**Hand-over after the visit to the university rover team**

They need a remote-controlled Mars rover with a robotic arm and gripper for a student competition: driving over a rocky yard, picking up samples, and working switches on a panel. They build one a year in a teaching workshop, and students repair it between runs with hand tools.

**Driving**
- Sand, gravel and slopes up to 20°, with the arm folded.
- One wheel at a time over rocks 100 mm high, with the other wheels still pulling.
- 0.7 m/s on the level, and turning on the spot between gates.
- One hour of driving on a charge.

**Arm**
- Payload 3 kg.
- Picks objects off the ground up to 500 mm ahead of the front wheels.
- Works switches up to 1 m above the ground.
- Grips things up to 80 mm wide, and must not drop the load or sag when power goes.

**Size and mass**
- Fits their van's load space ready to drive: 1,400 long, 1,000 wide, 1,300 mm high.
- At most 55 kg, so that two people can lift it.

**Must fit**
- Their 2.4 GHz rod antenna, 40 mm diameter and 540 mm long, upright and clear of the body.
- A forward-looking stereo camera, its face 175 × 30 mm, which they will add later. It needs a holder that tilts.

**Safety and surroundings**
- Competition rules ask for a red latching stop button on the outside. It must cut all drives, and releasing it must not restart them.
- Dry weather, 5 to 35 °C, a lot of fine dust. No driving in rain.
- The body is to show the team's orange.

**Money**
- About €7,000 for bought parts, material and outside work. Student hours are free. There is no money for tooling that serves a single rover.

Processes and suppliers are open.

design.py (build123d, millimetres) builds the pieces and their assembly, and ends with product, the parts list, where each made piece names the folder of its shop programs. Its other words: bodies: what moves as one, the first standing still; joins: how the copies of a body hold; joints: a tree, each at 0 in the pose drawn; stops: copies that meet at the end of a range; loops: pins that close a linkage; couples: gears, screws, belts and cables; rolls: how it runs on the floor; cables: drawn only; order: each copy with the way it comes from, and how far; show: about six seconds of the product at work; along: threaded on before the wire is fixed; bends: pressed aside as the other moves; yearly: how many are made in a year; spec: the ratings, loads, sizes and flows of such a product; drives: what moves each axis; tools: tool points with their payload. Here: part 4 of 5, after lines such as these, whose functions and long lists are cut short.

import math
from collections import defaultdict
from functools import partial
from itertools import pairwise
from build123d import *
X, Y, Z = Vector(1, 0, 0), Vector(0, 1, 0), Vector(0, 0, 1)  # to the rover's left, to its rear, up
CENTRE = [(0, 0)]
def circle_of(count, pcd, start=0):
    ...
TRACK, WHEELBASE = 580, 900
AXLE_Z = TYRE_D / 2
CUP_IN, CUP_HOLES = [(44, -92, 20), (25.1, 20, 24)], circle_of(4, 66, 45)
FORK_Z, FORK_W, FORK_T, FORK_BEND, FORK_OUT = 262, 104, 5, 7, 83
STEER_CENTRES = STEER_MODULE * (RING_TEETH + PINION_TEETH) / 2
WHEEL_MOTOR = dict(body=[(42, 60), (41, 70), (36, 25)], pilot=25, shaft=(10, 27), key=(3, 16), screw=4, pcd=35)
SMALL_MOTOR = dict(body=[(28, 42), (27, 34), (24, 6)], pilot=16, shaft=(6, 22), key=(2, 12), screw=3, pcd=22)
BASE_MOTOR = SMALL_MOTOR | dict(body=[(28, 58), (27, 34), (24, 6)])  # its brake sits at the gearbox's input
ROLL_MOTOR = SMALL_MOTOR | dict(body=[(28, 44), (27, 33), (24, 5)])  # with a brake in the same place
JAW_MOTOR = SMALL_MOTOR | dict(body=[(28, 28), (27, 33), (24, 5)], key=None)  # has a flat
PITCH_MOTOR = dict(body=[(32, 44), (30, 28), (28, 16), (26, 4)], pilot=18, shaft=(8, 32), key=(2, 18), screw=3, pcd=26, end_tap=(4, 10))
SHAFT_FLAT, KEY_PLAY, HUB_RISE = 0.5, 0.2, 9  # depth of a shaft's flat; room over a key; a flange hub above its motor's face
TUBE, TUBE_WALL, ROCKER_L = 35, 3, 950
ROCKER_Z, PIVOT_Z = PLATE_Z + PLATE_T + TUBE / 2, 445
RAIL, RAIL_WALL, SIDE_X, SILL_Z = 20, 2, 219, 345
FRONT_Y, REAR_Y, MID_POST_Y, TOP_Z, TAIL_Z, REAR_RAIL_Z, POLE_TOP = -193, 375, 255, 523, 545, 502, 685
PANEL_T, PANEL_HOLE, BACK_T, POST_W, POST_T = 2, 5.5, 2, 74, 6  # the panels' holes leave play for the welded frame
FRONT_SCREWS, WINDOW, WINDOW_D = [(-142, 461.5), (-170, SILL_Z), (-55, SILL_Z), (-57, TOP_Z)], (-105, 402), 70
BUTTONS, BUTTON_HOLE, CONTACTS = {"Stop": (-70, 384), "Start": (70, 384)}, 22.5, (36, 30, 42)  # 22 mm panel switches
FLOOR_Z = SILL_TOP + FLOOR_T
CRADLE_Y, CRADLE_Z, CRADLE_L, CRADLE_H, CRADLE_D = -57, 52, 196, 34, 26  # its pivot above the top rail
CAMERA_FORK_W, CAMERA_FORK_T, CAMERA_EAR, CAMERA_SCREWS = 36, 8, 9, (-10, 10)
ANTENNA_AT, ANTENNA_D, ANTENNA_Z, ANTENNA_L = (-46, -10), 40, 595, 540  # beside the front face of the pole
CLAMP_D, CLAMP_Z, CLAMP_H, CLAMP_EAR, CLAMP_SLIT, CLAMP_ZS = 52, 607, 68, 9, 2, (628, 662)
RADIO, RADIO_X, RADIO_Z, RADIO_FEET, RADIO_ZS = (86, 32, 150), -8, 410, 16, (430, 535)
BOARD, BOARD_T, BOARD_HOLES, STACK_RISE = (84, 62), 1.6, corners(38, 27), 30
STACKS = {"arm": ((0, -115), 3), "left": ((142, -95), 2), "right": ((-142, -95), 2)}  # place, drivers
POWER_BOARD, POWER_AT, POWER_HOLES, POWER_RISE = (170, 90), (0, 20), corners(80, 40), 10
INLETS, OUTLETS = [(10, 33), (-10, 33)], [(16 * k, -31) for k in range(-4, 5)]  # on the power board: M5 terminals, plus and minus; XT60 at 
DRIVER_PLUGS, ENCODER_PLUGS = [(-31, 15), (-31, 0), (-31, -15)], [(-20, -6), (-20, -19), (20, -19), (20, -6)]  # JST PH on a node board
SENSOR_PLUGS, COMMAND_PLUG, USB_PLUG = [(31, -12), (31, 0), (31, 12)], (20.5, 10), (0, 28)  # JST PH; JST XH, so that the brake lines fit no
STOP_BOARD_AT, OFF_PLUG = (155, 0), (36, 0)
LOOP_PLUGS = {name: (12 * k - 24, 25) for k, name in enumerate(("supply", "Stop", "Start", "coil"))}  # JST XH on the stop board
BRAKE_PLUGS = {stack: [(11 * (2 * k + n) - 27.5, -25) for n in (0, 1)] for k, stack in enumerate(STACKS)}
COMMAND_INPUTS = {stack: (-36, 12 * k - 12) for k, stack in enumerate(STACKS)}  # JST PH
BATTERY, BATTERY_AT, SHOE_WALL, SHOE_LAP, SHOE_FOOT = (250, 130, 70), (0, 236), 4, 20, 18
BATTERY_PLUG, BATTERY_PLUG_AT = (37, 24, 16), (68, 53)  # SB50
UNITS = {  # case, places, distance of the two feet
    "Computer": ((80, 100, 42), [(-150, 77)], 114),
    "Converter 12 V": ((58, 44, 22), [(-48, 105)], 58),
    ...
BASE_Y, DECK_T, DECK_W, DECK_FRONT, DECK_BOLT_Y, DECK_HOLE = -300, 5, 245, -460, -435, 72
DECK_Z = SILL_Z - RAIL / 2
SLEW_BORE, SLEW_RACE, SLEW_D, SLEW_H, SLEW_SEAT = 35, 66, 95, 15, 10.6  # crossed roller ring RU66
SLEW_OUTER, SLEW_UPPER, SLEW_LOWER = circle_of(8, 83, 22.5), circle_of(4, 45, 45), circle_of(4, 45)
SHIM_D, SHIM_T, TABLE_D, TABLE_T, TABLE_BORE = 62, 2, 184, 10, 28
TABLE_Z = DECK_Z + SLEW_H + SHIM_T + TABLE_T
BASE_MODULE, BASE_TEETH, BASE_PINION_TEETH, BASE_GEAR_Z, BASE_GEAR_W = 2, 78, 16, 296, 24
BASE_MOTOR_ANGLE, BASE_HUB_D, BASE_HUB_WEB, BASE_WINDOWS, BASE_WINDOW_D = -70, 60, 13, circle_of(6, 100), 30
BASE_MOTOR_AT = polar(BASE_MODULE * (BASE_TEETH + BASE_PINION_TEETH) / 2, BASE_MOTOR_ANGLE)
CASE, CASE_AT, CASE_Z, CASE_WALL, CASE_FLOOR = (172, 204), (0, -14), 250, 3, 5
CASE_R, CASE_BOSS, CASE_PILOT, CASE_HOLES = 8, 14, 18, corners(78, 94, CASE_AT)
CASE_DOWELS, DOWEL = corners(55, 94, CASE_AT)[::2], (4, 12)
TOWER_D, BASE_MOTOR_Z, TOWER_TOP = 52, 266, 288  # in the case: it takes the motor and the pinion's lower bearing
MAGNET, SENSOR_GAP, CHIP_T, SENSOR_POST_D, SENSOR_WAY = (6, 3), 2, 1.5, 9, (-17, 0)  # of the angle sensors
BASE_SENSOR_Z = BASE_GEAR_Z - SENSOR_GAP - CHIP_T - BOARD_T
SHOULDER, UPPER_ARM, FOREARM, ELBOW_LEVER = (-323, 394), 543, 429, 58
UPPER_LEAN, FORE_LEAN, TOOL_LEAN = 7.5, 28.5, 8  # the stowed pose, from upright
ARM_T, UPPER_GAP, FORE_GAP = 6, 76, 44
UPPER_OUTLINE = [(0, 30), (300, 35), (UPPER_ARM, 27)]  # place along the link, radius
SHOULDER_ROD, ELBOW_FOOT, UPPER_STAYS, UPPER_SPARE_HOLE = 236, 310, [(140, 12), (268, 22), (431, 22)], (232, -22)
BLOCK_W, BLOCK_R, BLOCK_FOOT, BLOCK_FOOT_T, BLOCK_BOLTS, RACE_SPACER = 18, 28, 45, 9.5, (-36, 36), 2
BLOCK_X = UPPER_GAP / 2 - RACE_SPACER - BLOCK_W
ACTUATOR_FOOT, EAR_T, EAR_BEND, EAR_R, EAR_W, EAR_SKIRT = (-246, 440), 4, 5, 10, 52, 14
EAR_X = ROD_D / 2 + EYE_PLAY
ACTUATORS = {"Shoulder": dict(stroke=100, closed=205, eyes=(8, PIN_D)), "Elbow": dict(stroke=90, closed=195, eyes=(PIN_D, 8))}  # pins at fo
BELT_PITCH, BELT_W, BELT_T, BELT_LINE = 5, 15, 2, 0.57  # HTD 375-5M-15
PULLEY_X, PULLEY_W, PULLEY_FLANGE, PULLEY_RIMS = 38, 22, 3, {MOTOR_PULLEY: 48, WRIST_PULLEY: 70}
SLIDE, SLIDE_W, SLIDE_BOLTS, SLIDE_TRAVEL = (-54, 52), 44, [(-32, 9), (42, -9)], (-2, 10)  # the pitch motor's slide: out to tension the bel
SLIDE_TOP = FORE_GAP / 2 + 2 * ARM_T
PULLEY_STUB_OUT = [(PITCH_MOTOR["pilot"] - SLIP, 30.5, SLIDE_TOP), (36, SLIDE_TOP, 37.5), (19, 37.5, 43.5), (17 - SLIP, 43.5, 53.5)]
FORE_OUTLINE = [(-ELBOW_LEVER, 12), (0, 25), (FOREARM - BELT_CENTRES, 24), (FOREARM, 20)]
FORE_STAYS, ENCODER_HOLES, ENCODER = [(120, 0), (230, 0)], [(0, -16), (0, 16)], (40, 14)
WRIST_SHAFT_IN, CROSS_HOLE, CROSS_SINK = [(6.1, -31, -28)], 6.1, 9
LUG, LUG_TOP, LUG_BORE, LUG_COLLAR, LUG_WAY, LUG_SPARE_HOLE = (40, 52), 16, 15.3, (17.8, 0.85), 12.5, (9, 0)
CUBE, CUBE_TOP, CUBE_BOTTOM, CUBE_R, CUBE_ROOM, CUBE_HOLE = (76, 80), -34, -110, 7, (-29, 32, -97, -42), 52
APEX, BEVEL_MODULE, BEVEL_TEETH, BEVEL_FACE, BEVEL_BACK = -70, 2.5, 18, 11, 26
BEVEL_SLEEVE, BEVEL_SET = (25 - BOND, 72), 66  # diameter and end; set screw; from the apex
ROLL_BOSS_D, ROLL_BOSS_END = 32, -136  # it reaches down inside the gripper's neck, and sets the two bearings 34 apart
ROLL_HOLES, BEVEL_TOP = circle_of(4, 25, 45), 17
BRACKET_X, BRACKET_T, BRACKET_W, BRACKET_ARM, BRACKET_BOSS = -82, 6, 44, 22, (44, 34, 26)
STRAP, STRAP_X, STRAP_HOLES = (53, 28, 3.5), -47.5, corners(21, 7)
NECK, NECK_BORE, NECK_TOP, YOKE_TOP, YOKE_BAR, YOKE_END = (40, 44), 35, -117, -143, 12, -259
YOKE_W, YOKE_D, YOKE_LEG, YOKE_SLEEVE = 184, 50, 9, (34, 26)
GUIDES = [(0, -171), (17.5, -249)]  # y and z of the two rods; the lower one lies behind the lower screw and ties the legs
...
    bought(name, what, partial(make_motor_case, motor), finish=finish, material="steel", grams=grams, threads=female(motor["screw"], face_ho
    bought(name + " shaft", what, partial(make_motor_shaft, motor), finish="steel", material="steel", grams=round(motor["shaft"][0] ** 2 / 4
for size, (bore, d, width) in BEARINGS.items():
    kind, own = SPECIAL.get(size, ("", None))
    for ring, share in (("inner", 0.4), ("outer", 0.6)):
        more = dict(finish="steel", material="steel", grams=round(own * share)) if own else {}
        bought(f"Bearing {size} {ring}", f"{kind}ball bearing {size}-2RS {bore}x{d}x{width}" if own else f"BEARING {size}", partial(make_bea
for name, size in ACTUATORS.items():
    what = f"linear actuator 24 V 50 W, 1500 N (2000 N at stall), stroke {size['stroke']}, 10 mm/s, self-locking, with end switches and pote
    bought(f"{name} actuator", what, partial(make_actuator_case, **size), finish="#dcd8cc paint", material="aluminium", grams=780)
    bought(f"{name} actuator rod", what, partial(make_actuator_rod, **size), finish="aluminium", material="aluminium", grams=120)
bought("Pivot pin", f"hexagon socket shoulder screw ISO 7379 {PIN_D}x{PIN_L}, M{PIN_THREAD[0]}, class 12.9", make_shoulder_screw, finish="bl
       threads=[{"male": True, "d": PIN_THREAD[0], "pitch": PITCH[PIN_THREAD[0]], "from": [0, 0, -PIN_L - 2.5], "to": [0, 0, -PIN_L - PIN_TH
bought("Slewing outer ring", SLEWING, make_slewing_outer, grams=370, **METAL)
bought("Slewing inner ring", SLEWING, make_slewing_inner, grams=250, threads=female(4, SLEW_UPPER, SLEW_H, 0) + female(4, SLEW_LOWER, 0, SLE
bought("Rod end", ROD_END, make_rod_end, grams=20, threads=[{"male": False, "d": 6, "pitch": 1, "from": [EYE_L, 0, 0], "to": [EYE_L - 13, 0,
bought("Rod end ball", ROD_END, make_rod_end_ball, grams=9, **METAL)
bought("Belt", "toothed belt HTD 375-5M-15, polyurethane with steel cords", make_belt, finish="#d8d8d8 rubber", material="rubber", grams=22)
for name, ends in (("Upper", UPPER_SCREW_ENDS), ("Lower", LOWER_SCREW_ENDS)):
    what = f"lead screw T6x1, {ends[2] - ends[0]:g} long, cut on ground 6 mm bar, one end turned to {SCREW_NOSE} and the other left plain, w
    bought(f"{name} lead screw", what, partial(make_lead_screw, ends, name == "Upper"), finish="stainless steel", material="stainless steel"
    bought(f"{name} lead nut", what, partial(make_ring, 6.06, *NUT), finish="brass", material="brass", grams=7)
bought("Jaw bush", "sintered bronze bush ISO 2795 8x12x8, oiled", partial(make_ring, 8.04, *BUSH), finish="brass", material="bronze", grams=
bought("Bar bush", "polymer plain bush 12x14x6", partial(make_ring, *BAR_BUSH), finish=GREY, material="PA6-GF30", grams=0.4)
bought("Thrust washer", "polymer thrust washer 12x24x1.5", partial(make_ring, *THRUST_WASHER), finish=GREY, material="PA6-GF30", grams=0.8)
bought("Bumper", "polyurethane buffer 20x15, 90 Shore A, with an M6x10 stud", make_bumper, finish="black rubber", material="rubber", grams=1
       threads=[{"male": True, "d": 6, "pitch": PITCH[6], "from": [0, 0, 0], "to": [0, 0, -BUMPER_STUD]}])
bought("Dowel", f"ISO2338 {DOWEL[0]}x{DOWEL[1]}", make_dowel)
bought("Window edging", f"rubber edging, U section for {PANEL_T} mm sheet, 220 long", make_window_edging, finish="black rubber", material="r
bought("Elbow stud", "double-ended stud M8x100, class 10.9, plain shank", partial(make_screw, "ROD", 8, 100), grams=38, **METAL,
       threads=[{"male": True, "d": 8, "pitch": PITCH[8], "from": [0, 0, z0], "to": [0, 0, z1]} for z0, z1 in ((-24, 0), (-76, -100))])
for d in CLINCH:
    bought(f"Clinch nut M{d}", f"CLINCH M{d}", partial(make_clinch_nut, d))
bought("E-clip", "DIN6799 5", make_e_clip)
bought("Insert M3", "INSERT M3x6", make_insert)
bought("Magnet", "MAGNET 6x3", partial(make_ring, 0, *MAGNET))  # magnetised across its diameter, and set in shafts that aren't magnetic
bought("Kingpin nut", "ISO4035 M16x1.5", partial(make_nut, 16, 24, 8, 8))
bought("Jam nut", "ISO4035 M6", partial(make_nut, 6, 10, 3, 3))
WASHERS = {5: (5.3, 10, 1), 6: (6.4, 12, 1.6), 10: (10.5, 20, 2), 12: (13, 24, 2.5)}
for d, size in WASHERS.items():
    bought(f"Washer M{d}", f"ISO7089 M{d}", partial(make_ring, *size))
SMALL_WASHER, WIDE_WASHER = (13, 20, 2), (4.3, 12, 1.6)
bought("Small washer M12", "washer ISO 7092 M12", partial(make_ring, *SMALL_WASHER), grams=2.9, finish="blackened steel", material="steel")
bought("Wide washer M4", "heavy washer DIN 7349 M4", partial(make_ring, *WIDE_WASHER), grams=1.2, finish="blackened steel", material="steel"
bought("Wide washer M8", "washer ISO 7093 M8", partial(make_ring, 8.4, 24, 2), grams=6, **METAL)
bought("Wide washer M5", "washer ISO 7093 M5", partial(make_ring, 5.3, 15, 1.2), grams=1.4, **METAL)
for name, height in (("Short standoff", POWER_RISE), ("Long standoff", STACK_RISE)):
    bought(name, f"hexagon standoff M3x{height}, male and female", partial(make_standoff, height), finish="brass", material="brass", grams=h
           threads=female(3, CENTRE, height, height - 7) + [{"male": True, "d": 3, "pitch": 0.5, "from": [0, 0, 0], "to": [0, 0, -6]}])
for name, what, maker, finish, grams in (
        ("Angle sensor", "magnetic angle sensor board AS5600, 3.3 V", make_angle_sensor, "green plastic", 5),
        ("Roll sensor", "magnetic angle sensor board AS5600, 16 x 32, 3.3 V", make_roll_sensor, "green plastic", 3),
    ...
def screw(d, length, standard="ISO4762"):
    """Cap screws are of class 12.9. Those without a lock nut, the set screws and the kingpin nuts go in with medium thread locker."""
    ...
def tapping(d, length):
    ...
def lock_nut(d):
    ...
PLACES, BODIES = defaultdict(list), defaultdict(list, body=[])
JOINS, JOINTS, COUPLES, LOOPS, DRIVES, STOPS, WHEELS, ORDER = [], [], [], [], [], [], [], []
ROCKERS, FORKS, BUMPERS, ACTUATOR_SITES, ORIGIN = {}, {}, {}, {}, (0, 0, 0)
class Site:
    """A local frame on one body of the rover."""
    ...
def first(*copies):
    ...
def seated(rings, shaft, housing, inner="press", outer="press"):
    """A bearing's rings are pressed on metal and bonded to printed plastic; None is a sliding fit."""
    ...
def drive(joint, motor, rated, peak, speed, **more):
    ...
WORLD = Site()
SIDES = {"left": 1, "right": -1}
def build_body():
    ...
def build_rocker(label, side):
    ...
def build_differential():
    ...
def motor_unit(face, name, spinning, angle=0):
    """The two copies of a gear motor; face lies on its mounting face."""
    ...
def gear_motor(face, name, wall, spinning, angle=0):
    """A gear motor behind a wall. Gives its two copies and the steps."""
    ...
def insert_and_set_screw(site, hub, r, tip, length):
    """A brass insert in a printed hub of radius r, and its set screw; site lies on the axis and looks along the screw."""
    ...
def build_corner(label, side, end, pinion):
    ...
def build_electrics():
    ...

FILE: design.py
def build_mast():
    pole = WORLD.at((0, REAR_Y - RAIL / 2, 0))
    across = pole.at(ORIGIN, -Y)
    ORDER.extend([pole.route(pole.fit("Radio", (0, 0, RADIO_Z)), -Y * 15, Z * 300), across.row(screw(4, 30), [(0, RADIO_ZS[0])], -RAIL - BACK_T, -Z), across.row(screw(4, 30), [(0, RADIO_ZS[1])], -RAIL, -Z)])
    clamp, antenna = pole.fit("Antenna clamp", (0, 0, CLAMP_Z)), pole.fit("Antenna", (*ANTENNA_AT, ANTENNA_Z))
    JOINS.append([antenna, clamp, "clamp"])
    ORDER.extend([pole.put(clamp, -Y, 60), pole.put(antenna, Z, 120), *across.bolts(4, 50, [(0, z) for z in CLAMP_ZS], 2 * CLAMP_EAR + CLAMP_SLIT, -RAIL)])
    fork = WORLD.at((SIDE_X, CRADLE_Y, TOP_Z + RAIL / 2))
    ORDER.extend([fork.add("Camera fork", ORIGIN, Z, 30), fork.row(tapping(4.2, 16), [(0, y) for y in CAMERA_SCREWS], CAMERA_FORK_T),
                  fork.add("Camera cradle", (0, CRADLE_D / 2, CRADLE_Z), Z, 80, -Y)])
    for way in (X, -X):
        ORDER.append(fork.at((0, 0, CRADLE_Z), way).row(tapping(4.2, 19), CENTRE, CRADLE_L / 2 + CAMERA_EAR))


# The arm's links; upper arm and forearm have x along the link and z along the joint axes, wrist and gripper have z along the tool
BASE = WORLD.on("turntable").at((0, BASE_Y, 0))
UPPER = WORLD.on("upper arm").at((0, *SHOULDER), X).turned(90 + UPPER_LEAN)
FORE = UPPER.on("forearm").at((UPPER_ARM, 0, 0)).turned(180 - UPPER_LEAN - FORE_LEAN)
WRIST = Site(Pos(*FORE.point((FOREARM, 0, 0))) * Rot(TOOL_LEAN, 0, 0), "wrist")
GRIPPER = WRIST.on("gripper")
SHOULDER_RANGE, ELBOW_RANGE = [-7, 65], [-6, 100]  # each ends just short of its actuator's end switches


def build_base():
    deck, spinning = BASE.on("body"), "base pinion"
    rings = [deck.fit("Slewing outer ring", (0, 0, DECK_Z)), BASE.fit("Slewing inner ring", (0, 0, DECK_Z))]
    gear, magnet, case = BASE.fit("Base gear", (0, 0, BASE_GEAR_Z)), BASE.fit("Magnet", (0, 0, BASE_GEAR_Z)), deck.fit("Gear case", (0, 0, CASE_Z))
    axis, angle = deck.at((*BASE_MOTOR_AT, 0)), BASE_MOTOR_ANGLE + 180
    face, turning = axis.at((0, 0, BASE_MOTOR_Z)), axis.on(spinning).turned(angle)
    motor, motor_steps = gear_motor(face, "Base motor", CASE_FLOOR, spinning, angle)
    pinion, hub = turning.fit("Base pinion"), turning.fit("Hex hub", (0, 0, PINION_FOOT))
    lower, upper = axis.bearing("6805", TOWER_TOP - BEARINGS["6805"][2], spinning, "body"), axis.bearing("F6802", PINION_NECK, spinning, "body")
    seated(lower, pinion, case, "glue", "glue")
    seated(upper, pinion, "Deck-1", "glue")
    dowels = deck.row("Dowel", CASE_DOWELS, DECK_Z - DOWEL[1], Z, 20)
    JOINS.extend([[magnet, gear, "glue"], [hub, pinion, "glue"]] + [[dowel, "Deck-1", "press"] for dowel in dowels["put"]])
    inside = [first(case), *motor_steps, axis.put(lower, Z, 60), *axis.group(spinning, [first(pinion), axis.put(hub, -Z, 20)], Z, 70),
              deck.add("Angle sensor", (0, 0, BASE_SENSOR_Z), Z, 60, x=Y), deck.row(tapping(2.9, 9.5), SENSOR_POSTS, BASE_SENSOR_Z + BOARD_T)]
    ORDER.extend([
        dowels, axis.put(upper, -Z, 50), deck.put(rings, Z, 40), deck.row(screw(4, 16), SLEW_OUTER, DECK_Z + SLEW_SEAT),
        *deck.group("base gear", [first(gear), deck.put(magnet, -Z, 10)], -Z, 90), BASE.row(screw(4, 20), SLEW_LOWER, DECK_Z - BASE_HUB_WEB, -Z, 90),
        *deck.group("gear case", inside, -Z, 100), deck.row(tapping(4.2, 19), CASE_HOLES, DECK_Z),
        BASE.add("Table shim", (0, 0, DECK_Z + SLEW_H), Z, 20), BASE.add("Turntable", (0, 0, TABLE_Z - TABLE_T), Z, 20), BASE.row(screw(4, 20, "ISO10642"), SLEW_UPPER, TABLE_Z),
        BASE.put([BASE.fit("Actuator bracket", (side * EAR_X, ACTUATOR_FOOT[0] - BASE_Y, TABLE_Z), x=X * side) for side in (1, -1)], Z, 80),
        BASE.row(screw(5, 12), EAR_SCREWS, TABLE_Z + EAR_T),
    ])
    BASE.at((0, 0, DECK_Z)).joint("base", "body", "turntable", [-135, 135])
    face.joint(spinning, "body", spinning)
    COUPLES.append({"follows": spinning, "drive": "base", "ratio": -BASE_TEETH / BASE_PINION_TEETH, "between": [pinion, gear]})
    drive("base", motor, 20.8, 30, 29, brake=True)


STACKING = 130  # how far a piece slides along the arm's pins


def pivot_pin(site, washer, thickness):
    """A pin through both plates of the upper arm, held by its hexagon socket while the nut is drawn to 10 N m. Gives its copy, and the steps at its two ends."""
    outer = UPPER_GAP / 2 + ARM_T
    pin = site.fit("Pivot pin", (0, 0, outer + thickness))
    return (pin, [site.row(washer, CENTRE, outer, Z, 20), site.put(pin, Z, 120)],
            [site.row("Washer M10", CENTRE, -outer, -Z, 25), site.row(lock_nut(10), CENTRE, -outer - WASHERS[10][2], -Z, 25)])


def cored(site, joint):
    """The step that builds a pivot's core tube with the printed sleeve round it."""
    core, sleeve = site.fit(f"{joint} core", (0, 0, -SPACERS[f"{joint} core"][2] / 2)), site.fit(f"{joint} sleeve")
    JOINS.append([sleeve, core, "glue"])
    return site.group(f"{joint} core", [first(core), site.put(sleeve, Z, 60)], -Z, STACKING)


def actuator(name, foot, eye, rated, peak, speed):
    """A linear actuator between two pins, which drives the joint of that name. The pins' lock nuts leave the eyes free."""
    along, piece, size = Vector(eye.point()) - Vector(foot.point()), f"{name.title()} actuator", ACTUATORS[name.title()]
    site = WORLD.on(f"{name} actuator").at(foot.point(), along.normalized(), X)
    unit = [site.fit(piece), site.on(f"{name} rod").fit(f"{piece} rod", (0, 0, along.length))]
    site.joint(f"{name} actuator", foot.body, f"{name} actuator", axis=X)
    site.joint(f"{name} rod", f"{name} actuator", f"{name} rod", [round(size["closed"] + out - along.length, 2) for out in (0, size["stroke"])], "slide")
    LOOPS.append({"between": [f"{name} rod", eye.body], "at": eye.point(), "axis": [1, 0, 0]})
    drive(name, unit, rated, peak, speed, brake=True)
    ACTUATOR_SITES[name] = site
    return unit


def pillow_block(side, pin):
    site = WORLD.on("turntable").at((side * BLOCK_X, *SHOULDER), X * side, Y * side)
    copy, rings = site.fit("Pillow block"), site.bearing("6001", BLOCK_W - BEARINGS["6001"][2], "upper arm", "turntable")
    seated(rings, pin, copy, None, "glue")
    return UPPER.group(f"pillow block {side}", [first(copy), site.put(rings, Z, 20)], -Z, STACKING)


def forearm_plate(piece, side, pin):
    inner, out = FORE_GAP / 2, Z * side
    plate = FORE.fit(piece, (0, 0, inner if side > 0 else -inner - ARM_T))
    at_elbow = FORE.at(out * ELBOW_BEARING, -out).bearing("F6901", 0, "upper arm", "forearm")
    at_wrist = FORE.at(X * FOREARM + out * (inner - BEARING_FLANGES["F6802"][1]), out).bearing("F6802", 0, "wrist", "forearm")
    for rings in (at_elbow, at_wrist):
        seated(rings, pin, plate, inner=None)
    return FORE.group(piece.lower(), [first(plate), FORE.put(at_elbow, out, 20), FORE.put(at_wrist, -out, 20)], -Z, STACKING)

def build_arm():
    """The near plate lies flat with its pins and bolts standing up. All else is stacked on them, and the whole is then set on the turntable."""
    inner, outer, fore_outer = UPPER_GAP / 2, UPPER_GAP / 2 + ARM_T, FORE_GAP / 2 + ARM_T
    elbow, shoulder_eye, elbow_foot = FORE.on("upper arm"), UPPER.at((SHOULDER_ROD, 0, 0)), UPPER.at((ELBOW_FOOT, 0, 0))
    shoulder_foot, elbow_eye = WORLD.on("turntable").at((0, *ACTUATOR_FOOT), X), FORE.at((-ELBOW_LEVER, 0, 0))
    # The pivots' thick washers let the nut clamp the inner rings; under the eyes' thin ones it seats on the pin's shoulder
    pins, heads, nuts = zip(*[pivot_pin(site, "Washer M12", WASHERS[12][2]) for site in (UPPER, elbow)],
                            *[pivot_pin(site, "Small washer M12", SMALL_WASHER[2]) for site in (shoulder_eye, elbow_foot)])
    spacers = lambda side: [site.add(piece, (0, 0, side * inner), -Z, STACKING, -Z * side)
                            for site, piece in ((UPPER, "Race spacer"), (elbow, "Elbow spacer"), (shoulder_eye, "Long eye spacer"), (elbow_foot, "Long eye spacer"))]
    stays = lambda site, piece, points, z: site.put([site.fit(piece, (*p, z)) for p in points], -Z, STACKING)
    (upper_bolts, upper_nuts), (fore_bolts, fore_nuts) = UPPER.bolts(5, 100, UPPER_STAYS[1:], outer, -outer), FORE.bolts(5, 65, FORE_STAYS, fore_outer, -fore_outer)
    lifting = actuator("shoulder", shoulder_foot, shoulder_eye, 78, 104, 6.3)  # at its shortest lever, 52; at its longest, 90, it gives 135 N m
    folding = actuator("elbow", elbow_foot, elbow_eye, 42, 56, 10)
    steps = [
        first(UPPER.fit("Upper arm plate", (0, 0, inner))), *sum(heads, []), upper_bolts, *spacers(1),
        *pillow_block(1, pins[0]), *cored(UPPER, "Shoulder"), *pillow_block(-1, pins[0]), UPPER.put(lifting, -Z, STACKING),
        *forearm_plate("Forearm motor plate", 1, pins[1]), fore_bolts, stays(FORE, "Forearm stay", FORE_STAYS, -FORE_GAP / 2), *cored(elbow, "Elbow"), UPPER.put(folding, -Z, STACKING),
        *forearm_plate("Forearm encoder plate", -1, pins[1]), fore_nuts, *spacers(-1), stays(UPPER, "Upper arm stay", UPPER_STAYS[1:], -inner),
        UPPER.add("Upper arm plate", (0, 0, -outer), -Z, 40), *sum(nuts, []), upper_nuts,
        elbow_eye.put([elbow_eye.fit("Short eye spacer", (0, 0, side * EAR_X), Z * side) for side in (1, -1)], -X, 60), elbow_eye.row("Elbow stud", CENTRE, 50, Z, 110),
        *[elbow_eye.row(lock_nut(8), CENTRE, side * fore_outer, Z * side, 35) for side in (1, -1)],
    ]
    stay = UPPER.at((*UPPER_STAYS[0], 0))  # it comes last, since it stands over the pillow blocks' screws
    feet = [BASE.route([BASE.fit(piece, (x, y, TABLE_Z + BLOCK_FOOT_T + z)) for x, y in BLOCK_SCREWS if x * side > 0], Z * 24, X * side * 100)
            for piece, z in (("Washer M5", 0), (screw(5, 20), WASHERS[5][2])) for side in (1, -1)]
    ORDER.extend([
        *WORLD.group("arm", steps, Z, 120), *feet,
        *shoulder_foot.bolts(8, 40, CENTRE, EAR_X + EAR_T, -EAR_X - EAR_T),
        stay.add("Bare stay", (0, 0, -inner), Y, 60), stay.row("Stay end", CENTRE, outer), *stay.bolts(5, 120, CENTRE, outer + SPACERS["Stay end"][2], -outer),
    ])
    UPPER.joint("shoulder", "turntable", "upper arm", SHOULDER_RANGE)
    elbow.joint("elbow", "upper arm", "forearm", ELBOW_RANGE, axis=-Z)


def build_pitch():
    outer, spinning, top = FORE_GAP / 2 + ARM_T, "pitch pulley", PULLEY_X + PULLEY_W
    axis, wrist_axis, shaft_site = FORE.at((*PITCH_MOTOR_AT, 0)), FORE.at((FOREARM, 0, 0)), WRIST.at(ORIGIN, X, -Y)
    turning, face = axis.on(spinning), axis.at((0, 0, outer))
    motor, pulley, hub = motor_unit(face, "Pitch motor", spinning), turning.fit("Motor pulley", (0, 0, PULLEY_X)), turning.fit("Pulley hub")
    stub, bearings = axis.fit("Pulley stub"), [axis.bearing("6803", PULLEY_STUB_OUT[-1][2] - k * BEARINGS["6803"][2], "forearm", spinning) for k in (1, 2)]
    for rings in bearings:
        seated(rings, stub, pulley, None, "glue")
    JOINS.append([hub, pulley, "glue"])
    steps = [
        first(face.fit("Motor slide")), axis.put(motor, -Z, 50), axis.put(stub, Z, 40), axis.row(screw(3, 16, "ISO10642"), face_holes(PITCH_MOTOR), PULLEY_STUB_OUT[1][2]),
        *axis.group(spinning, [first(pulley), axis.put(hub, -Z, 40), *[axis.put(rings, -Z, 30) for rings in bearings]], Z, 40),
        turning.row("Wide washer M4", CENTRE, top), turning.row(screw(4, 10, "ISO7380"), CENTRE, top + WIDE_WASHER[2]),
    ]
    ORDER.extend([
        *axis.group("pitch motor", steps, Z, 110), axis.row("Washer M6", SLIDE_BOLTS, SLIDE_TOP), axis.row(screw(6, 25), SLIDE_BOLTS, SLIDE_TOP + WASHERS[6][2]),
        axis.route(axis.row(lock_nut(6), SLIDE_BOLTS, FORE_GAP / 2, -Z)["put"], -Z * 14, Y * 70),
        face.add(screw(3, JACK_L, "ISO4026"), (SLIDE_BOLTS[0][0] - 3 - JACK_L, *JACK_AT[1:]), -X, 20, -X),
    ])

    ORDER.extend(WRIST.group("wrist", build_wrist(), -Y, 120))
    shaft, magnet, wheel = shaft_site.fit("Wrist shaft"), shaft_site.fit("Magnet", (0, 0, WRIST_SHAFT_IN[0][1])), shaft_site.fit("Wrist pulley", (0, 0, PULLEY_X))
    belt = FORE.fit("Belt", (*PITCH_MOTOR_AT, PULLEY_X + (PULLEY_W - BELT_W) / 2))
    JOINS.append([magnet, shaft, "glue"])
    ORDER.extend([
        shaft_site.put(shaft, Z, 70), shaft_site.put(magnet, -Z, 15), *WRIST.at(ORIGIN, -Y).bolts(6, 60, CENTRE, LUG[1] / 2, -LUG[1] / 2),
        shaft_site.put(wheel, Z, 40), shaft_site.row("Wide washer M5", CENTRE, top), shaft_site.row(screw(5, 12), CENTRE, top + 1.2),
        {"put": [belt], "in_place": "wound"},  # laid over the flanges with the slide run in; the jack screw then tensions it, and the bolts clamp the slide
        wrist_axis.row("Wrist encoder", CENTRE, -outer, -Z, 20), wrist_axis.row(screw(3, 10), ENCODER_HOLES, -outer - 5, -Z, 25),
    ])
    wrist_axis.joint("wrist pitch", "forearm", "wrist", [-130, 60])
    face.joint(spinning, "forearm", spinning)
    COUPLES.append({"follows": spinning, "drive": "wrist pitch", "between": [pulley, wheel], "belt": belt})
    drive("wrist pitch", motor, 13.5, 20, 30, brake=True)


def build_wrist():
    spinning, side = "roll bevel", WRIST.at((0, 0, APEX), X, -Y)
    housing, shaft = WRIST.fit("Wrist body"), GRIPPER.fit("Roll shaft")
    bevel_in, bevel_out = side.on(spinning).fit("Input bevel"), GRIPPER.fit("Output bevel", (0, 0, APEX))
    side_rings = side.bearing("6805", CUBE_ROOM[0] - BEARINGS["6805"][2], spinning, "wrist")
    upper, lower = (WRIST.bearing("6802", z, "gripper", "wrist") for z in (CUBE_ROOM[2] - BEARINGS["6802"][2], ROLL_BOSS_END))
    seated(side_rings, bevel_in, housing, "glue", "glue")
    for rings in (upper, lower):
        seated(rings, shaft, housing, None, "glue")  # they set in line on the shaft
    hub = side.on(spinning).fit("Hex hub", (0, 0, -BEVEL_SLEEVE[1]))
    head = GRIPPER.fit(screw(5, 12), (0, 0, POST_FOOT))
    stem, magnet, sensor = GRIPPER.fit("Magnet post", (0, 0, POST_FOOT)), GRIPPER.fit("Magnet", (0, 0, POST_TOP - MAGNET[1])), WRIST.fit("Roll sensor", (0, 0, CUBE_ROOM[3]))
    JOINS.extend([a, b, "glue"] for a, b in ((hub, bevel_in), (stem, head), (magnet, stem), (sensor, housing)))
    motor, motor_steps = gear_motor(side.at((0, 0, BRACKET_X)), "Roll motor", BRACKET_T, spinning)
    top = APEX - BEVEL_TOP
    steps = [
        first(housing), WRIST.route(upper, Z * 10, -Y * 60), GRIPPER.row("Roll spacer", CENTRE, CUBE_ROOM[2] - BEARINGS["6802"][2], -Z, 50), WRIST.put(lower, -Z, 20),
        side.put(side_rings, Z, 90), *side.group("input bevel", [first(bevel_in), side.put(hub, -Z, 20)], Z, 120),
        WRIST.route(bevel_out, X * 7.7, -Y * 80), WRIST.put(shaft, -Z, 60),
        WRIST.route(GRIPPER.fit("Wide washer M5", (0, 0, top)), Z * 8, -Y * 60), GRIPPER.put(head, Z, 130),
        *GRIPPER.group("magnet post", [first(stem), GRIPPER.put(magnet, Z, 10)], Z, 120), WRIST.route(sensor, -Z * (BOARD_T + 0.1), Y * 70),
        *WRIST.group("roll motor", [first(WRIST.fit("Roll bracket")), *motor_steps], -X, 40),
        side.on(spinning).add(screw(3, 8, "ISO4026"), (key_top(ROLL_MOTOR) + 8, 0, -BEVEL_SET), X, 20, X),
    ]
    for z, way in ((CUBE_TOP, Z), (CUBE_BOTTOM, -Z)):
        strap = WRIST.at((STRAP_X, 0, z), way)
        steps += [strap.add("Bracket strap", ORIGIN, Z, 60), strap.row(tapping(2.9, 9.5), STRAP_HOLES, STRAP[2], Z, 60)]
    WRIST.joint("wrist roll", "wrist", "gripper", [-180, 180])
    side.joint(spinning, "wrist", spinning)
    COUPLES.append({"follows": spinning, "drive": "wrist roll", "ratio": -1, "between": [bevel_in, bevel_out]})
    drive("wrist roll", motor, 4, 6, 90, brake=True)
    return steps + build_gripper()


def build_gripper():
    half = YOKE_W / 2
    frame = GRIPPER.fit("Gripper frame")
    upper, lower = (GRIPPER.on(name).at((0, 0, z), X, -Y) for name, z in (("upper screw", SCREW_Z), ("lower screw", LOWER_SCREW_Z)))
    across = GRIPPER.at(ORIGIN, X)
    motor, motor_steps = gear_motor(upper.on("gripper").at((0, 0, -half)), "Jaw motor", YOKE_LEG - MOTOR_SINK, "upper screw")
    coupling = upper.at((0, 0, UPPER_SCREW_ENDS[0] - 0.5 - COUPLING_OUT[0][2] / 2))
    grub = screw(3, 4, "ISO4026")
    steps = [GRIPPER.put(frame, -Z, 40), GRIPPER.row(screw(4, 16), ROLL_HOLES, NECK_SEAT, -Z), *motor_steps,
             coupling.add("Coupling", ORIGIN, Z, 30), coupling.add(grub, (7 - SHAFT_FLAT, 0, COUPLING_SETS[0]), X, 30, X)]
    sets = {side: [rod.fit(f"{name} lead screw")] for side, rod, name in ((1, upper, "Upper"), (-1, lower, "Lower"))}
    clips = []
    for side, z in SCREW_SEATS:
        seat = (upper if z == SCREW_Z else lower).at(ORIGIN, Z * side, X)
        rings = seat.bearing("686" if side > 0 else "624", YOKE_IN, seat.body, "gripper")
        seated(rings, sets[-1][0], frame, "glue" if side < 0 else None, "glue")
        steps.append(seat.route(rings, -Z * 12, X * 50))
        if side > 0:
            clips.append(seat.add("E-clip", (0, 0, YOKE_IN - CLIP_T), -X, 40))
    for (label, side), rod, name in zip(SIDES.items(), (upper, lower), ("Upper", "Lower")):
        body = f"{label} jaw"
        site = GRIPPER.on(body).at((side * JAW_OPEN / 2, 0, 0), x=X * side)
        jaw_copy, tip, pad = site.fit(f"{label.title()} jaw"), site.fit("Fingertip"), site.fit("Finger pad", z=X)
        outside, inside = ([site.fit("Jaw bush", (x, side * y, z), way) for y, z in GUIDES] for x, way in ((JAW_BACK, -X), (GUIDE_BOSS[1], X)))  # bonded in line on the rods
        nut = site.fit(f"{name} lead nut", (JAW_BACK - NUT_SINK, 0, SCREW_Z if side > 0 else LOWER_SCREW_Z), -X)
        JOINS.extend([[piece, jaw_copy, "glue"] for piece in (*outside, *inside, nut)] + [[pad, tip, "glue"]])
        tip_screw = site.at((TIP_SCREW[0], 0, TIP_SCREW[1]), -Y * side).row(tapping(4.2, 25), CENTRE, TIP_SEAT, Z, 35)
        steps += site.group(body, [first(jaw_copy), site.put([*outside, nut], X, 30), site.put(inside, -X, 20), site.put(tip, -Z, 35), tip_screw, site.put(pad, -X, 10)], -Z, 130)
        sets[side].append(nut)
        site.joint(body, "gripper", body, [-JAW_OPEN / 2, (JAW_MOST - JAW_OPEN) / 2], "slide", X)
        rod.joint(rod.body, "gripper", rod.body)
        STOPS.append({"joint": body, "at": (JAW_MOST - JAW_OPEN) / 2, "between": [jaw_copy, frame]})
        STOPS.append({"joint": body, "at": -JAW_OPEN / 2, "between": ["Finger pad-1", "Finger pad-2"]})
    shoulder = GUIDE_OUT[2][2]
    steps.append(across.row("Guide rod", GUIDES, 0, Z, 210))
    for piece, x in (("Washer M6", shoulder), (lock_nut(6), shoulder + WASHERS[6][2])):
        steps += [across.row(piece, GUIDES, side * x, Z * side, 20) for side in (1, -1)]
    steps += [GRIPPER.put([rod for rod, _ in sets.values()], X, 230),  # nose first, and screwed through their nuts
              *clips, coupling.add(grub, (SCREW_NOSE / 2 - SHAFT_FLAT + 4, 0, COUPLING_SETS[1]), X, 30, X)]
    gears = []
    for rod in (upper, lower.turned(180 / JAW_TEETH)):
        gears.append(rod.fit("Jaw gear", (0, 0, half)))
        steps += [rod.put(gears[-1], Z, 45), *insert_and_set_screw(rod.at((0, 0, half + JAW_GEAR_SET), X), gears[-1], JAW_GEAR_HUB[0] / 2, 3, 8)]
    camera = [first(GRIPPER.fit("Webcam holder")), GRIPPER.add("Webcam", (0, WEBCAM_Y, WEBCAM_Z), -Z, 20), GRIPPER.row(screw(3, 10), WEBCAM_HOLES, WEBCAM_Z + HOLDER_T)]
    steps += [*GRIPPER.group("webcam", camera, -Y, 30),
              GRIPPER.at((0, 0, YOKE_TOP - YOKE_BAR / 2), -Y).row(tapping(2.9, 13), [(x, 0) for x in HOLDER_SCREWS], YOKE_D / 2 + HOLDER_T)]
    COUPLES.extend([
        {"follows": "upper screw", "drive": "left jaw", "ratio": -360 / JAW_LEAD, "between": sets[1], "unit": True},
        {"follows": "lower screw", "drive": "upper screw", "ratio": -1, "between": gears[::-1]},
        {"follows": "right jaw", "drive": "lower screw", "ratio": JAW_LEAD / 360, "between": sets[-1][::-1], "unit": True},
    ])
    drive("left jaw", motor, 120, 150, 7.5)  # at the fingertips, after the friction of both screws and guides
    return steps


CORNERS = {"front left": (1, -1, "Red pinion"), "front right": (-1, -1, "Steering pinion"), "rear left": (1, 1, "White pinion"), "rear right": (-1, 1, "White pinion")}
build_body()
for label, side in SIDES.items():
    build_rocker(label, side)
for label, corner in CORNERS.items():
    build_corner(label, *corner)
build_electrics()
build_differential()
build_mast()
build_base()
build_arm()
build_pitch()


# ---------------------------------------------------------------- cables
# Rails
#   24 V, 50 A: battery (20 Ah, SB50 plug, which is the main switch) - main fuse - contactor - M5 terminals of the power board, in 10 mm2.
#     Its nine fused outlets feed seven dual drivers and two converters; a suppressor diode takes the surge when the contactor opens.
#   24 V, 3 A, RUN: fused tap ahead of the contactor - stop button - start button, or the relay that holds itself - contactor coil (0.3 A) and six brake outputs, on the stop board.
#     No motor can feed this rail. The stop button, or the computer's OFF line, drops the relay: drives and logic are cut, every brake falls, and only the start button brings them back.
#     A brake lifts only while its node closes its line: it falls to park, when the computer is silent for 0.5 s, and when the node is dead.
#   12 V, 5 A: converter - radio.   5 V, 10 A: converter - computer - USB to the three node boards and the gripper's camera.
#   3.3 V, 0.1 A: regulator on each node board - encoders, angle sensors and potentiometers.
# Each driver channel limits its own current, and with it the drive's peak; the currents are given as rated / limit.
# Left and right stack
#   driver 1 (20 A fuse, XT60, 2.5 mm2): front and rear wheel motor, 4.2 / 8.5 A in 1.5 mm2; driver 2 (5 A fuse): front and rear steering motor, 0.85 / 1.25 A.
#   Node: encoders 1 to 4 of these motors, sensors 1 and 2 of the steering angles, brake lines A and B of the wheels (0.25 A each).
#     Sensor 3 is the wrist roll's on the left, and the base's on the right.
#   One sleeved harness a corner, 17 cores in an 18-way plug: two motors 4, brake 2, two encoders 8, sensor 3.
# Arm stack
#   driver 1 (7.5 A fuse): shoulder actuator 2.1 / 2.8 A, base motor 0.85 / 1.2 A; driver 2 (7.5 A fuse): elbow actuator 2.1 / 2.8 A, pitch motor 0.65 / 0.95 A;
#   driver 3 (5 A fuse): roll 0.5 / 0.75 A, jaws 0.85 / 1.05 A.
#   Node: encoders 1 to 4 of base, pitch, roll and jaws; sensors 1 to 3 of the shoulder's and the elbow's potentiometer and the wrist encoder;
#     brake line A of the base (0.15 A), and B of pitch and roll together (0.3 A). The actuators' screws lock themselves.
#   Base and shoulder have leads of their own; the rest runs in the sleeved arm harness.
#   Its power plug has 10 ways (four motors, the shared line of the pitch and roll brakes), its signal plug 26 (three encoders 12, three sensors 9, USB and its shield 5).
CABLES = []
SLEEVE, LIVE, RETURN, SIGNAL, NETWORK = "black rubber", "#c8202c rubber", "#18181a rubber", "#ece8dc rubber", "#2c78c8 rubber"
MAIN_D, FEED_D, POWER_D, LEAD_D, SIGNAL_D, DATA_D = 6, 3.6, 3, 2, 2.5, 4  # pairs of 10, 2.5, 1.5 and 0.75 mm2; cables of several cores
TERMINALS = {"A": -20, "supply": 0, "B": 20}  # along a driver's front edge


def cable(d, finish, way):
    """Runs from the first point to the last, and rounds the corners between them."""
    legs = list(pairwise(way))
    stations = [(*way[0], legs[0])] + [(b[0], (a[1] + b[1]) / 2, (a, b)) for a, b in legs[1:-1]] + [(*way[-1], legs[-1])]
    listed = lambda v: [round(c, 3) for c in v]
    CABLES.append({"d": d, "finish": finish, "through": [[body, listed(p), listed((b[1] - a[1]).normalized())] for body, p, (a, b) in stations]})


def pair(d, way, apart=X):
    for finish, side in ((LIVE, 1), (RETURN, -1)):
        cable(d, finish, [(body, p + apart * (side * 0.6 * d)) for body, p in way])


def plug(piece, a, b, out=-Y * 60):
    """A plug and socket, midway between two points of a way."""
    ORDER.append(WORLD.route(WORLD.on(b[0]).fit(piece, (a[1] + b[1]) / 2, (b[1] - a[1]).normalized()), Z * 8, out, Z * 250))


def tie(piece, length, site, about, box, harness, tail=None):
    bought(piece, f"cable tie {length} x {TIE_W}", partial(make_tie, box, harness, tail), finish=WHITE, material="PA6", grams=length / 150)
    JOINS.append([copy := site.fit(piece), about, "tie"])
    ORDER.append({"put": [copy], "in_place": "tied"})


def half_width(stations, x):
    """Of an arm plate, under a cable tie at x."""
    (x0, r0), (x1, r1) = next((a, b) for a, b in pairwise(stations) if a[0] <= x <= b[0])
    return r0 + (r1 - r0) * (x - x0) / (x1 - x0) + 0.08


def board_site(stack, k):
    """On top of board k of a stack."""
    return WORLD.at((*STACKS[stack][0], FLOOR_Z + (k + 1) * (STACK_RISE + BOARD_T)))


def terminal(stack, k, name, out=32):
    return board_site(stack, k).via((TERMINALS[name], -BOARD[1] / 2, 6), (TERMINALS[name], -BOARD[1] / 2 - out, 6))


def node_plug(stack, at, rise):
    return board_site(stack, STACKS[stack][1]).via((*at, 0), (*at, rise))


def stop_plug(at, z):
    """Rises from a plug of the stop board to the height z."""
    return WORLD.at((*STOP_BOARD_AT, 0)).via((*at, FLOOR_Z + POWER_RISE + BOARD_T), (*at, z))


def unit_top(name, x, y, rise, above=0):
    (_, _, height), (at,), _ = UNITS[name]
    return WORLD.at((*at, FLOOR_Z + height + above)).via((x, y, 0), (x, y, rise))


def motor_end(face, motor, x=0, y=0, out=22):
    """Arrives at the back of a gear motor."""
    back = -sum(length for _, length in motor["body"])
    return face.via((x, y, back - out), (x, y, back))


def wire_supply():
    board = WORLD.at((*POWER_AT, FLOOR_Z + POWER_RISE + BOARD_T))
    mouth = WORLD.at((BATTERY_AT[0] + BATTERY_PLUG_AT[0], BATTERY_AT[1] - BATTERY[1] / 2 - BATTERY_PLUG[1], FLOOR_Z + BATTERY_PLUG_AT[1]))
    socket = lambda x, out: mouth.via((x, 0, 0), (x, -out, 0))
    plus, minus = (board.via((*at, 80), (*at, 0)) for at in INLETS)
    cable(MAIN_D, LIVE, socket(8, 30) + WORLD.via((60, 105, 455), (60, 110, 500)) + unit_top("Main fuse", 0, 12, 106, 8)[::-1])
    cable(MAIN_D, LIVE, unit_top("Main fuse", 0, -12, 85, 8) + unit_top("Contactor", 0, -12, 53, 8)[::-1])
    cable(MAIN_D, LIVE, unit_top("Contactor", 0, 12, 75, 8) + WORLD.via((60, 60, 480)) + plus)
    cable(MAIN_D, RETURN, socket(-8, 35) + WORLD.via((10, 90, 450)) + minus)
    x, y = LOOP_PLUGS["supply"]
    cable(LEAD_D, LIVE, unit_top("Main fuse", 6, 21, 35) + WORLD.via((124, 75, 420)) + stop_plug((x - 1.25, y), 415)[::-1])
    cable(LEAD_D, RETURN, board.via((INLETS[1][0] + 4, INLETS[1][1], 0), (INLETS[1][0] + 4, INLETS[1][1], 45)) + stop_plug((x + 1.25, y), 410)[::-1])
    for k, (name, (x, z)) in enumerate(BUTTONS.items()):
        lane, back = 400 - 7 * k, REAR_Y + RAIL / 2 - CONTACTS[2]
        way = WORLD.via((198, 55, 425), (198, 160, lane), (190, 316, lane), (x + 40, 316, lane), (x, 316, z), (x, back, z))
        pair(LEAD_D, stop_plug(LOOP_PLUGS[name], 425) + way, (X + Z).normalized())
    pair(LEAD_D, stop_plug(LOOP_PLUGS["coil"], 440) + unit_top("Contactor", 14, -16, 27)[::-1])
    cable(SIGNAL_D, SIGNAL, unit_top("Computer", 30, -47, 50) + WORLD.via((20, 40, 465)) + stop_plug(OFF_PLUG, 455)[::-1])
    fed = [("right", 0), ("right", 1), "Converter 12 V", ("arm", 0), ("arm", 1), ("arm", 2), "Converter 5 V", ("left", 1), ("left", 0)]
    for (x, y), load in zip(OUTLETS, fed):
        if load in UNITS:
            way = board.via((x, y, 0), (x, y, 75)) + unit_top(load, 0, -19, 55)[::-1]
        else:
            end, lane = terminal(*load, "supply", 36), math.copysign(80 - abs(abs(x) - 56) / 2.5, x)
            z = end[0][1].Z + 14
            way = board.via((x, y, 0), (x, y, z - 350)) + WORLD.via((lane, -60, z + 10), (lane, end[1][1].Y - 8, z)) + end[::-1]
        pair(FEED_D if load in (fed[0], fed[-1]) else POWER_D, way, (X + Z * 0.5).normalized())
    pair(LEAD_D, unit_top("Converter 5 V", 0, 19, 50) + unit_top("Computer", 20, 47, 35)[::-1], Y)
    radio = WORLD.at((RADIO_X, REAR_Y - RAIL / 2 - RADIO_FEET - RADIO[1] / 2, RADIO_Z))
    flank = lambda side, z, out: radio.via((side * (RADIO[0] / 2 + out), 0, z), (side * RADIO[0] / 2, 0, z))
    pair(LEAD_D, unit_top("Converter 12 V", 0, 19, 75) + WORLD.via((-90, 250, 445)) + flank(-1, 40, 40), (X + Z).normalized())
    cable(DATA_D + 1, NETWORK, unit_top("Computer", -20, 47, 70) + WORLD.via((-110, 340, 480), (-95, 395, 690), (5, 405, 685), (90, 390, 575)) + flank(1, 110, 45))
    antenna = WORLD.at((ANTENNA_AT[0], REAR_Y - RAIL / 2 + ANTENNA_AT[1], ANTENNA_Z - 12))
    cable(POWER_D, RETURN, antenna.via(ORIGIN, (0, 0, -45), (-42, 6, -55)) + flank(-1, 105, 42))
    computer = WORLD.at((*UNITS["Computer"][1][0], FLOOR_Z))
    port = lambda x, z, out: computer.via((x, -50 - out, z), (x, -50, z))
    for k, (stack, (_, drivers)) in enumerate(STACKS.items()):
        cable(DATA_D, SIGNAL, board_site(stack, drivers).via((*USB_PLUG, 3), (0, 85 + 10 * k, 3)) + port(28 - 20 * k, 25, 55))
        way = node_plug(stack, COMMAND_PLUG, 40)
        cable(SIGNAL_D, SIGNAL, way + stop_plug(COMMAND_INPUTS[stack], way[1][1].Z)[::-1])
        for n, at in enumerate(DRIVER_PLUGS[:drivers]):
            over = board_site(stack, drivers).via((at[0] + 8, 58 + 5 * n, 26 + 5 * n))
            cable(SIGNAL_D, SIGNAL, node_plug(stack, at, 26 + 5 * n) + over + board_site(stack, drivers - 1 - n).via((0, 58 + 5 * n, 4), (0, 30, 4)))
    return port(-30, 25, 50)[::-1]


def wire_corner(side, end):
    stack = "left" if side > 0 else "right"
    rocker, (fork, roof), inward = WORLD.on(f"{stack} rocker"), FORKS[side, end], -side * end
    x, top, under = side * TRACK / 2, ROCKER_Z + TUBE / 2 + HARNESS_D / 2 + 0.5, FORK_Z - 15
    socket, start = (rocker.via((x, WINDOW[0] + y * end, top)) for y in (20, 20 + PLUG_L))
    if end < 0:
        tied = -225
        loop = rocker.via((x, -235, top), (x + side * 4, -305, top + 6), (x + side * 78, -322, 340))
        loop += fork.via((88, inward * 240, 296), (92, inward * 238, 205), (88, inward * 160, 208))
    else:
        tied = 200
        loop = rocker.via((x, 190, top), (x, 290, top), (x + side * 45, 375, top + 22))
        loop += fork.via((100, inward * -35, 345), (118, inward * -10, 262), (142, inward * 55, 250), (128, inward * 122, 250))
    cable(HARNESS_D, SLEEVE, start + loop + fork.via((52, inward * 108, under + 3), (60, inward * 8, under), (-15, 0, under)))
    plug("Harness plug", *socket, *start, X * side * 80)
    tie("Rocker tie", 200, rocker.at((x, tied, ROCKER_Z), -Y), ROCKERS[side], (TUBE / 2, TUBE / 2), (0, top - ROCKER_Z, HARNESS_D))
    tie("Fork tie", 300, fork.at((44, 0, FORK_Z + FORK_T / 2), X * -inward, Y * inward), roof, (FORK_W / 2, FORK_T / 2), (24, FORK_Z + FORK_T / 2 - under, HARNESS_D))

    def out_of_bay(k):
        y, z = shifted(circle_of(5, 22), (WINDOW[0] + 8 * end, WINDOW[1]))[k]
        return WORLD.via((side * 204, y, z), (side * 250, y, z)) + rocker.via((x, WINDOW[0] + 2 * end, top + 2 * k)) + socket
    channel = "A" if side * end > 0 else "B"
    for k, d in enumerate((POWER_D, LEAD_D)):
        way = terminal(stack, k, channel, 26 + 8 * (end > 0))
        pair(d, way + WORLD.via((side * 200, way[1][1].Y, way[1][1].Z)) + out_of_bay(k), Z)
    n = end > 0
    pair(LEAD_D, stop_plug(BRAKE_PLUGS[stack][n], 398 + 5 * n) + WORLD.via((side * 195, -48, 398 + 5 * n)) + out_of_bay(1), (X + Z).normalized())  # brake
    for k, at in enumerate((ENCODER_PLUGS[2 * n], ENCODER_PLUGS[2 * n + 1], SENSOR_PLUGS[n]), 2):
        way = node_plug(stack, at, 20 + 6 * k + 3 * n)
        cable(SIGNAL_D, SIGNAL, way + WORLD.via((side * 200, -100 + 8 * end, way[1][1].Z)) + out_of_bay(k))

    down = lambda y: fork.via((-15, 0, under), (-66, y, under), (-68, y, 178))
    wheel, steering = fork.at((CUP_IN[0][2], 0, AXLE_Z), X), fork.at((-STEER_CENTRES, 0, FORK_Z))
    pair(POWER_D, down(0) + fork.via((-100, 0, 168), (-150, 0, 148)) + motor_end(wheel, WHEEL_MOTOR, 0, 2, 22), Y)
    cable(SIGNAL_D, RETURN, down(7) + fork.via((-100, 10, 170), (-146, 12, 148)) + motor_end(wheel, WHEEL_MOTOR, 10, 6, 18))
    pair(LEAD_D, down(-3) + fork.via((-100, -10, 170), (-146, -12, 148)) + motor_end(wheel, WHEEL_MOTOR, -10, 6, 18), Y)  # brake
    pair(LEAD_D, down(-7) + fork.via((-98, -6, 174), (-101, -6, 146)) + motor_end(steering, SMALL_MOTOR, -7, -5, 34), Y)
    cable(SIGNAL_D, RETURN, down(11) + fork.via((-98, 8, 174), (-101, 8, 146)) + motor_end(steering, SMALL_MOTOR, -8, 6, 34))
    cable(SIGNAL_D, RETURN, fork.via((-15, 0, under), (-42, 0, under), (-42, 22, 240), (0, 17, 234), (0, 17, FORK_Z - BOARD_T - 6)))


FORE_TIE = 252

def wire_arm(usb):
    down = Vector(1, -2, -1.2).normalized()
    power, signal = (WORLD.at((x, -176, 397), down).via(ORIGIN, Z * PLUG_L) for x in (119, 160))
    to_power, to_signal = ([(body, p - down * 40), (body, p)] for body, p in (power[0], signal[0]))
    side, front = UPPER_GAP / 2 + ARM_T + ARM_HARNESS_D / 2 + 0.5, half_width(FORE_OUTLINE, FORE_TIE) + ARM_HARNESS_D / 2 + 0.5
    end = FORE.via((355, -front, -27))
    cable(ARM_HARNESS_D, SLEEVE, power[1:] + WORLD.via((152, -240, 355), (150, -280, 280), (142, -368, 282), (130, -362, 385))
          + UPPER.via((80, -25, 72), (170, -20, side), (240, -20, side), (404, -18, side), (486, -18, side), (488, -116, 58), (578, -122, 58), (572, -5, 62))
          + FORE.via((20, -front - 3, 48), (70, -front, 31), (220, -front, 4), (310, -front, -22)) + end)
    cable(HARNESS_D - 2, SLEEVE, signal[1:] + WORLD.via((182, -222, 368), (156, -244, 340), (151, -260, 317.5)))
    plug("Arm power plug", *power)
    plug("Arm signal plug", *signal)
    for piece, length, x, y in (("Lower arm tie", 200, 205, -20), ("Upper arm tie", 180, 448, -18)):
        middle = (UPPER_GAP + ARM_T) / 2
        tie(piece, length, UPPER.at((x, 0, middle), X), "Upper arm plate-1", (half_width(UPPER_OUTLINE, x), ARM_T / 2), (y, side - middle, ARM_HARNESS_D))
    tie("Forearm tie", 400, FORE.at((FORE_TIE, 0, 0), X, Z), "Forearm motor plate-1", (FORE_GAP / 2 + ARM_T, half_width(FORE_OUTLINE, FORE_TIE)), (-5, front, ARM_HARNESS_D), (-120, 48, -89))
    for k, name, d in ((1, "A", POWER_D), (1, "B", LEAD_D), (2, "A", LEAD_D), (2, "B", LEAD_D)):
        way = terminal("arm", k, name, 22 + 8 * (name == "A"))
        pair(d, way + WORLD.via((65, way[1][1].Y, way[1][1].Z + 8)) + to_power, Z)
    from_stop = lambda n: stop_plug(BRAKE_PLUGS["arm"][n], 415) + WORLD.via((85, -50, 415), (82 - 6 * n, -130, 415))
    pair(LEAD_D, from_stop(1) + to_power, (X + Z).normalized())  # brakes of pitch and roll
    for k, at in enumerate(ENCODER_PLUGS[1:] + SENSOR_PLUGS[1:]):
        way = node_plug("arm", at, 25 + 5 * k)
        cable(SIGNAL_D, SIGNAL, way + WORLD.via((90, -140, way[1][1].Z)) + to_signal)
    cable(SIGNAL_D, SIGNAL, node_plug("left", SENSOR_PLUGS[2], 50) + WORLD.via((150, -142, 495)) + to_signal)  # roll sensor
    cable(DATA_D, RETURN, usb + WORLD.via((-60, -45, 470), (62, -60, 480), (95, -142, 475)) + to_signal)

    face = WORLD.at((BASE_MOTOR_AT[0], BASE_Y + BASE_MOTOR_AT[1], BASE_MOTOR_Z))
    slope = WORLD.at((140, -305, 345), Vector(0, -1, -1.5).normalized())
    above = lambda x: WORLD.via((100, -225, 385)) + slope.via((x, 0, -40), (x, 0, -12))
    below = lambda x: slope.via((x, 0, 12), (x, 0, 45)) + WORLD.via((130 + x / 4, -375, 240), (120 + x / 4, -395, 140))
    for start, x, y in ((terminal("arm", 0, "B", 45), 0, -5), (from_stop(0), 20, 0)):  # motor, brake
        pair(LEAD_D, start + above(x))
        plug("Motor plug", above(x)[-1], below(x)[0])
        pair(LEAD_D, below(x) + motor_end(face, BASE_MOTOR, 0, y, 35))
    cable(SIGNAL_D, RETURN, node_plug("arm", ENCODER_PLUGS[0], 55) + WORLD.via((70, -170, 520)) + above(-11) + below(-11) + motor_end(face, BASE_MOTOR, 0, 6, 28))
    under = BASE.on("body").at((*SENSOR_WAY, 0)).via((0, 0, CASE_Z - 25), (0, 0, CASE_Z + 15), (0, 0, BASE_SENSOR_Z - 6))
    cable(SIGNAL_D, RETURN, node_plug("right", SENSOR_PLUGS[2], 60) + WORLD.via((-140, -190, 490), (-142, -250, 340), (-135, -295, CASE_Z - 25)) + under)

    shoulder, elbow = ACTUATOR_SITES["shoulder"], ACTUATOR_SITES["elbow"]
    gland = lambda site, x: site.via((x, 45, -25), (x, 45, 16))
    pair(POWER_D, terminal("arm", 0, "A") + WORLD.via((-90, -185, 385), (-120, -260, 352)) + BASE.via((-60, 45, 378)) + gland(shoulder, -6), Y)
    cable(SIGNAL_D, SIGNAL, node_plug("arm", SENSOR_PLUGS[0], 60) + WORLD.via((-60, -140, 530), (-92, -175, 400), (-116, -252, 360)) + BASE.via((-56, 55, 385)) + gland(shoulder, 6))
    branch = UPPER.via((220, -20, side), (250, -45, side), (262, -60, 20))
    pair(POWER_D, branch + gland(elbow, -6))
    cable(SIGNAL_D, RETURN, branch + gland(elbow, 6))

    pitch = FORE.at((*PITCH_MOTOR_AT, FORE_GAP / 2 + ARM_T))
    for x, y in ((6, 4), (-2, 0)):  # motor, brake
        pair(LEAD_D, end + FORE.via((378, -front, -30), (372 + x, -12, -68)) + motor_end(pitch, PITCH_MOTOR, x, y, 19 - x / 2), Y)
    cable(SIGNAL_D, RETURN, end + FORE.via((374, -front, -32), (364, -20, -68)) + motor_end(pitch, PITCH_MOTOR, 6, -6, 16))
    cable(SIGNAL_D, RETURN, end + FORE.via((385, -front, -34), (FOREARM - 45, 0, -38), (FOREARM - ENCODER[0] / 2, 0, -36)))
    roll, jaw_motor = WRIST.at((BRACKET_X, 0, APEX), X), GRIPPER.at((-YOKE_W / 2, 0, SCREW_Z), X)
    to_wrist = end + FORE.via((395, -front, -32), (FOREARM - 10, 0, -58)) + WRIST.via((-52, 42, -20), (-60, 40, -70))
    for y in (-3, 1):  # motor, and brake, which is spliced to the pitch brake's pair at the sleeve's end
        pair(LEAD_D, to_wrist + WRIST.via((-110, 25, y - 85), (-178, 8, y - 89)) + motor_end(roll, ROLL_MOTOR, 0, y, 16), Y)
    cable(SIGNAL_D, RETURN, to_wrist + WRIST.via((-110, 30, -72), (-182, 26, -76)) + motor_end(roll, ROLL_MOTOR, 2, 5, 19))
    cable(SIGNAL_D, RETURN, to_wrist + WRIST.via((-45, 66, -80), (0, 60, -64), (0, 12.5, -62), (0, 12.5, CUBE_ROOM[3] - 6)))
    to_gripper = to_wrist + WRIST.via((-35, 75, -112), (25, 80, -135)) + GRIPPER.via((10, 62, -175), (-60, 45, -175), (-120, 30, -215), (-174, 22, -215))
    pair(LEAD_D, to_gripper + motor_end(jaw_motor, JAW_MOTOR, 0, -5, 18), Z)
    cable(SIGNAL_D, RETURN, to_gripper + motor_end(jaw_motor, JAW_MOTOR, 0, 6, 16))
    cable(POWER_D, RETURN, end + FORE.via((385, -front, -12), (380, 10, 0), (395, 70, 30)) + WRIST.via((70, 30, -50), (52, -25, -105))
          + GRIPPER.via((30, -45, -135), (27, WEBCAM_Y - 3, -175), (27, WEBCAM_Y - 3, WEBCAM_Z)))


wire_arm(wire_supply())
for corner in FORKS:
    wire_corner(*corner)


def copies(name):
    piece = MAKERS[name]()
    return [place * piece for place in PLACES[name]]


if __name__ == "__main__":
    assembly = Compound(children=[
        *copies("Tyre"),  # Tyre
        *copies("Outer disc"),  # Outer disc
        *copies("Inner disc"),  # Inner disc
        *copies("Steering plate"),  # Steering plate
        *copies("Rocker cheek"),  # Rocker cheek
        *copies("Differential bar"),  # Differential bar
        *copies("Turntable"),  # Turntable
        *copies("Upper arm plate"),  # Upper arm plate
        *copies("Forearm motor plate"),  # Forearm motor plate
        *copies("Forearm encoder plate"),  # Forearm encoder plate
        *copies("Axle stub"),  # Axle stub
        *copies("Bearing drum"),  # Bearing drum
        *copies("Motor cup"),  # Motor cup
        *copies("Pivot post"),  # Pivot post
        *copies("Motor slide"),  # Motor slide
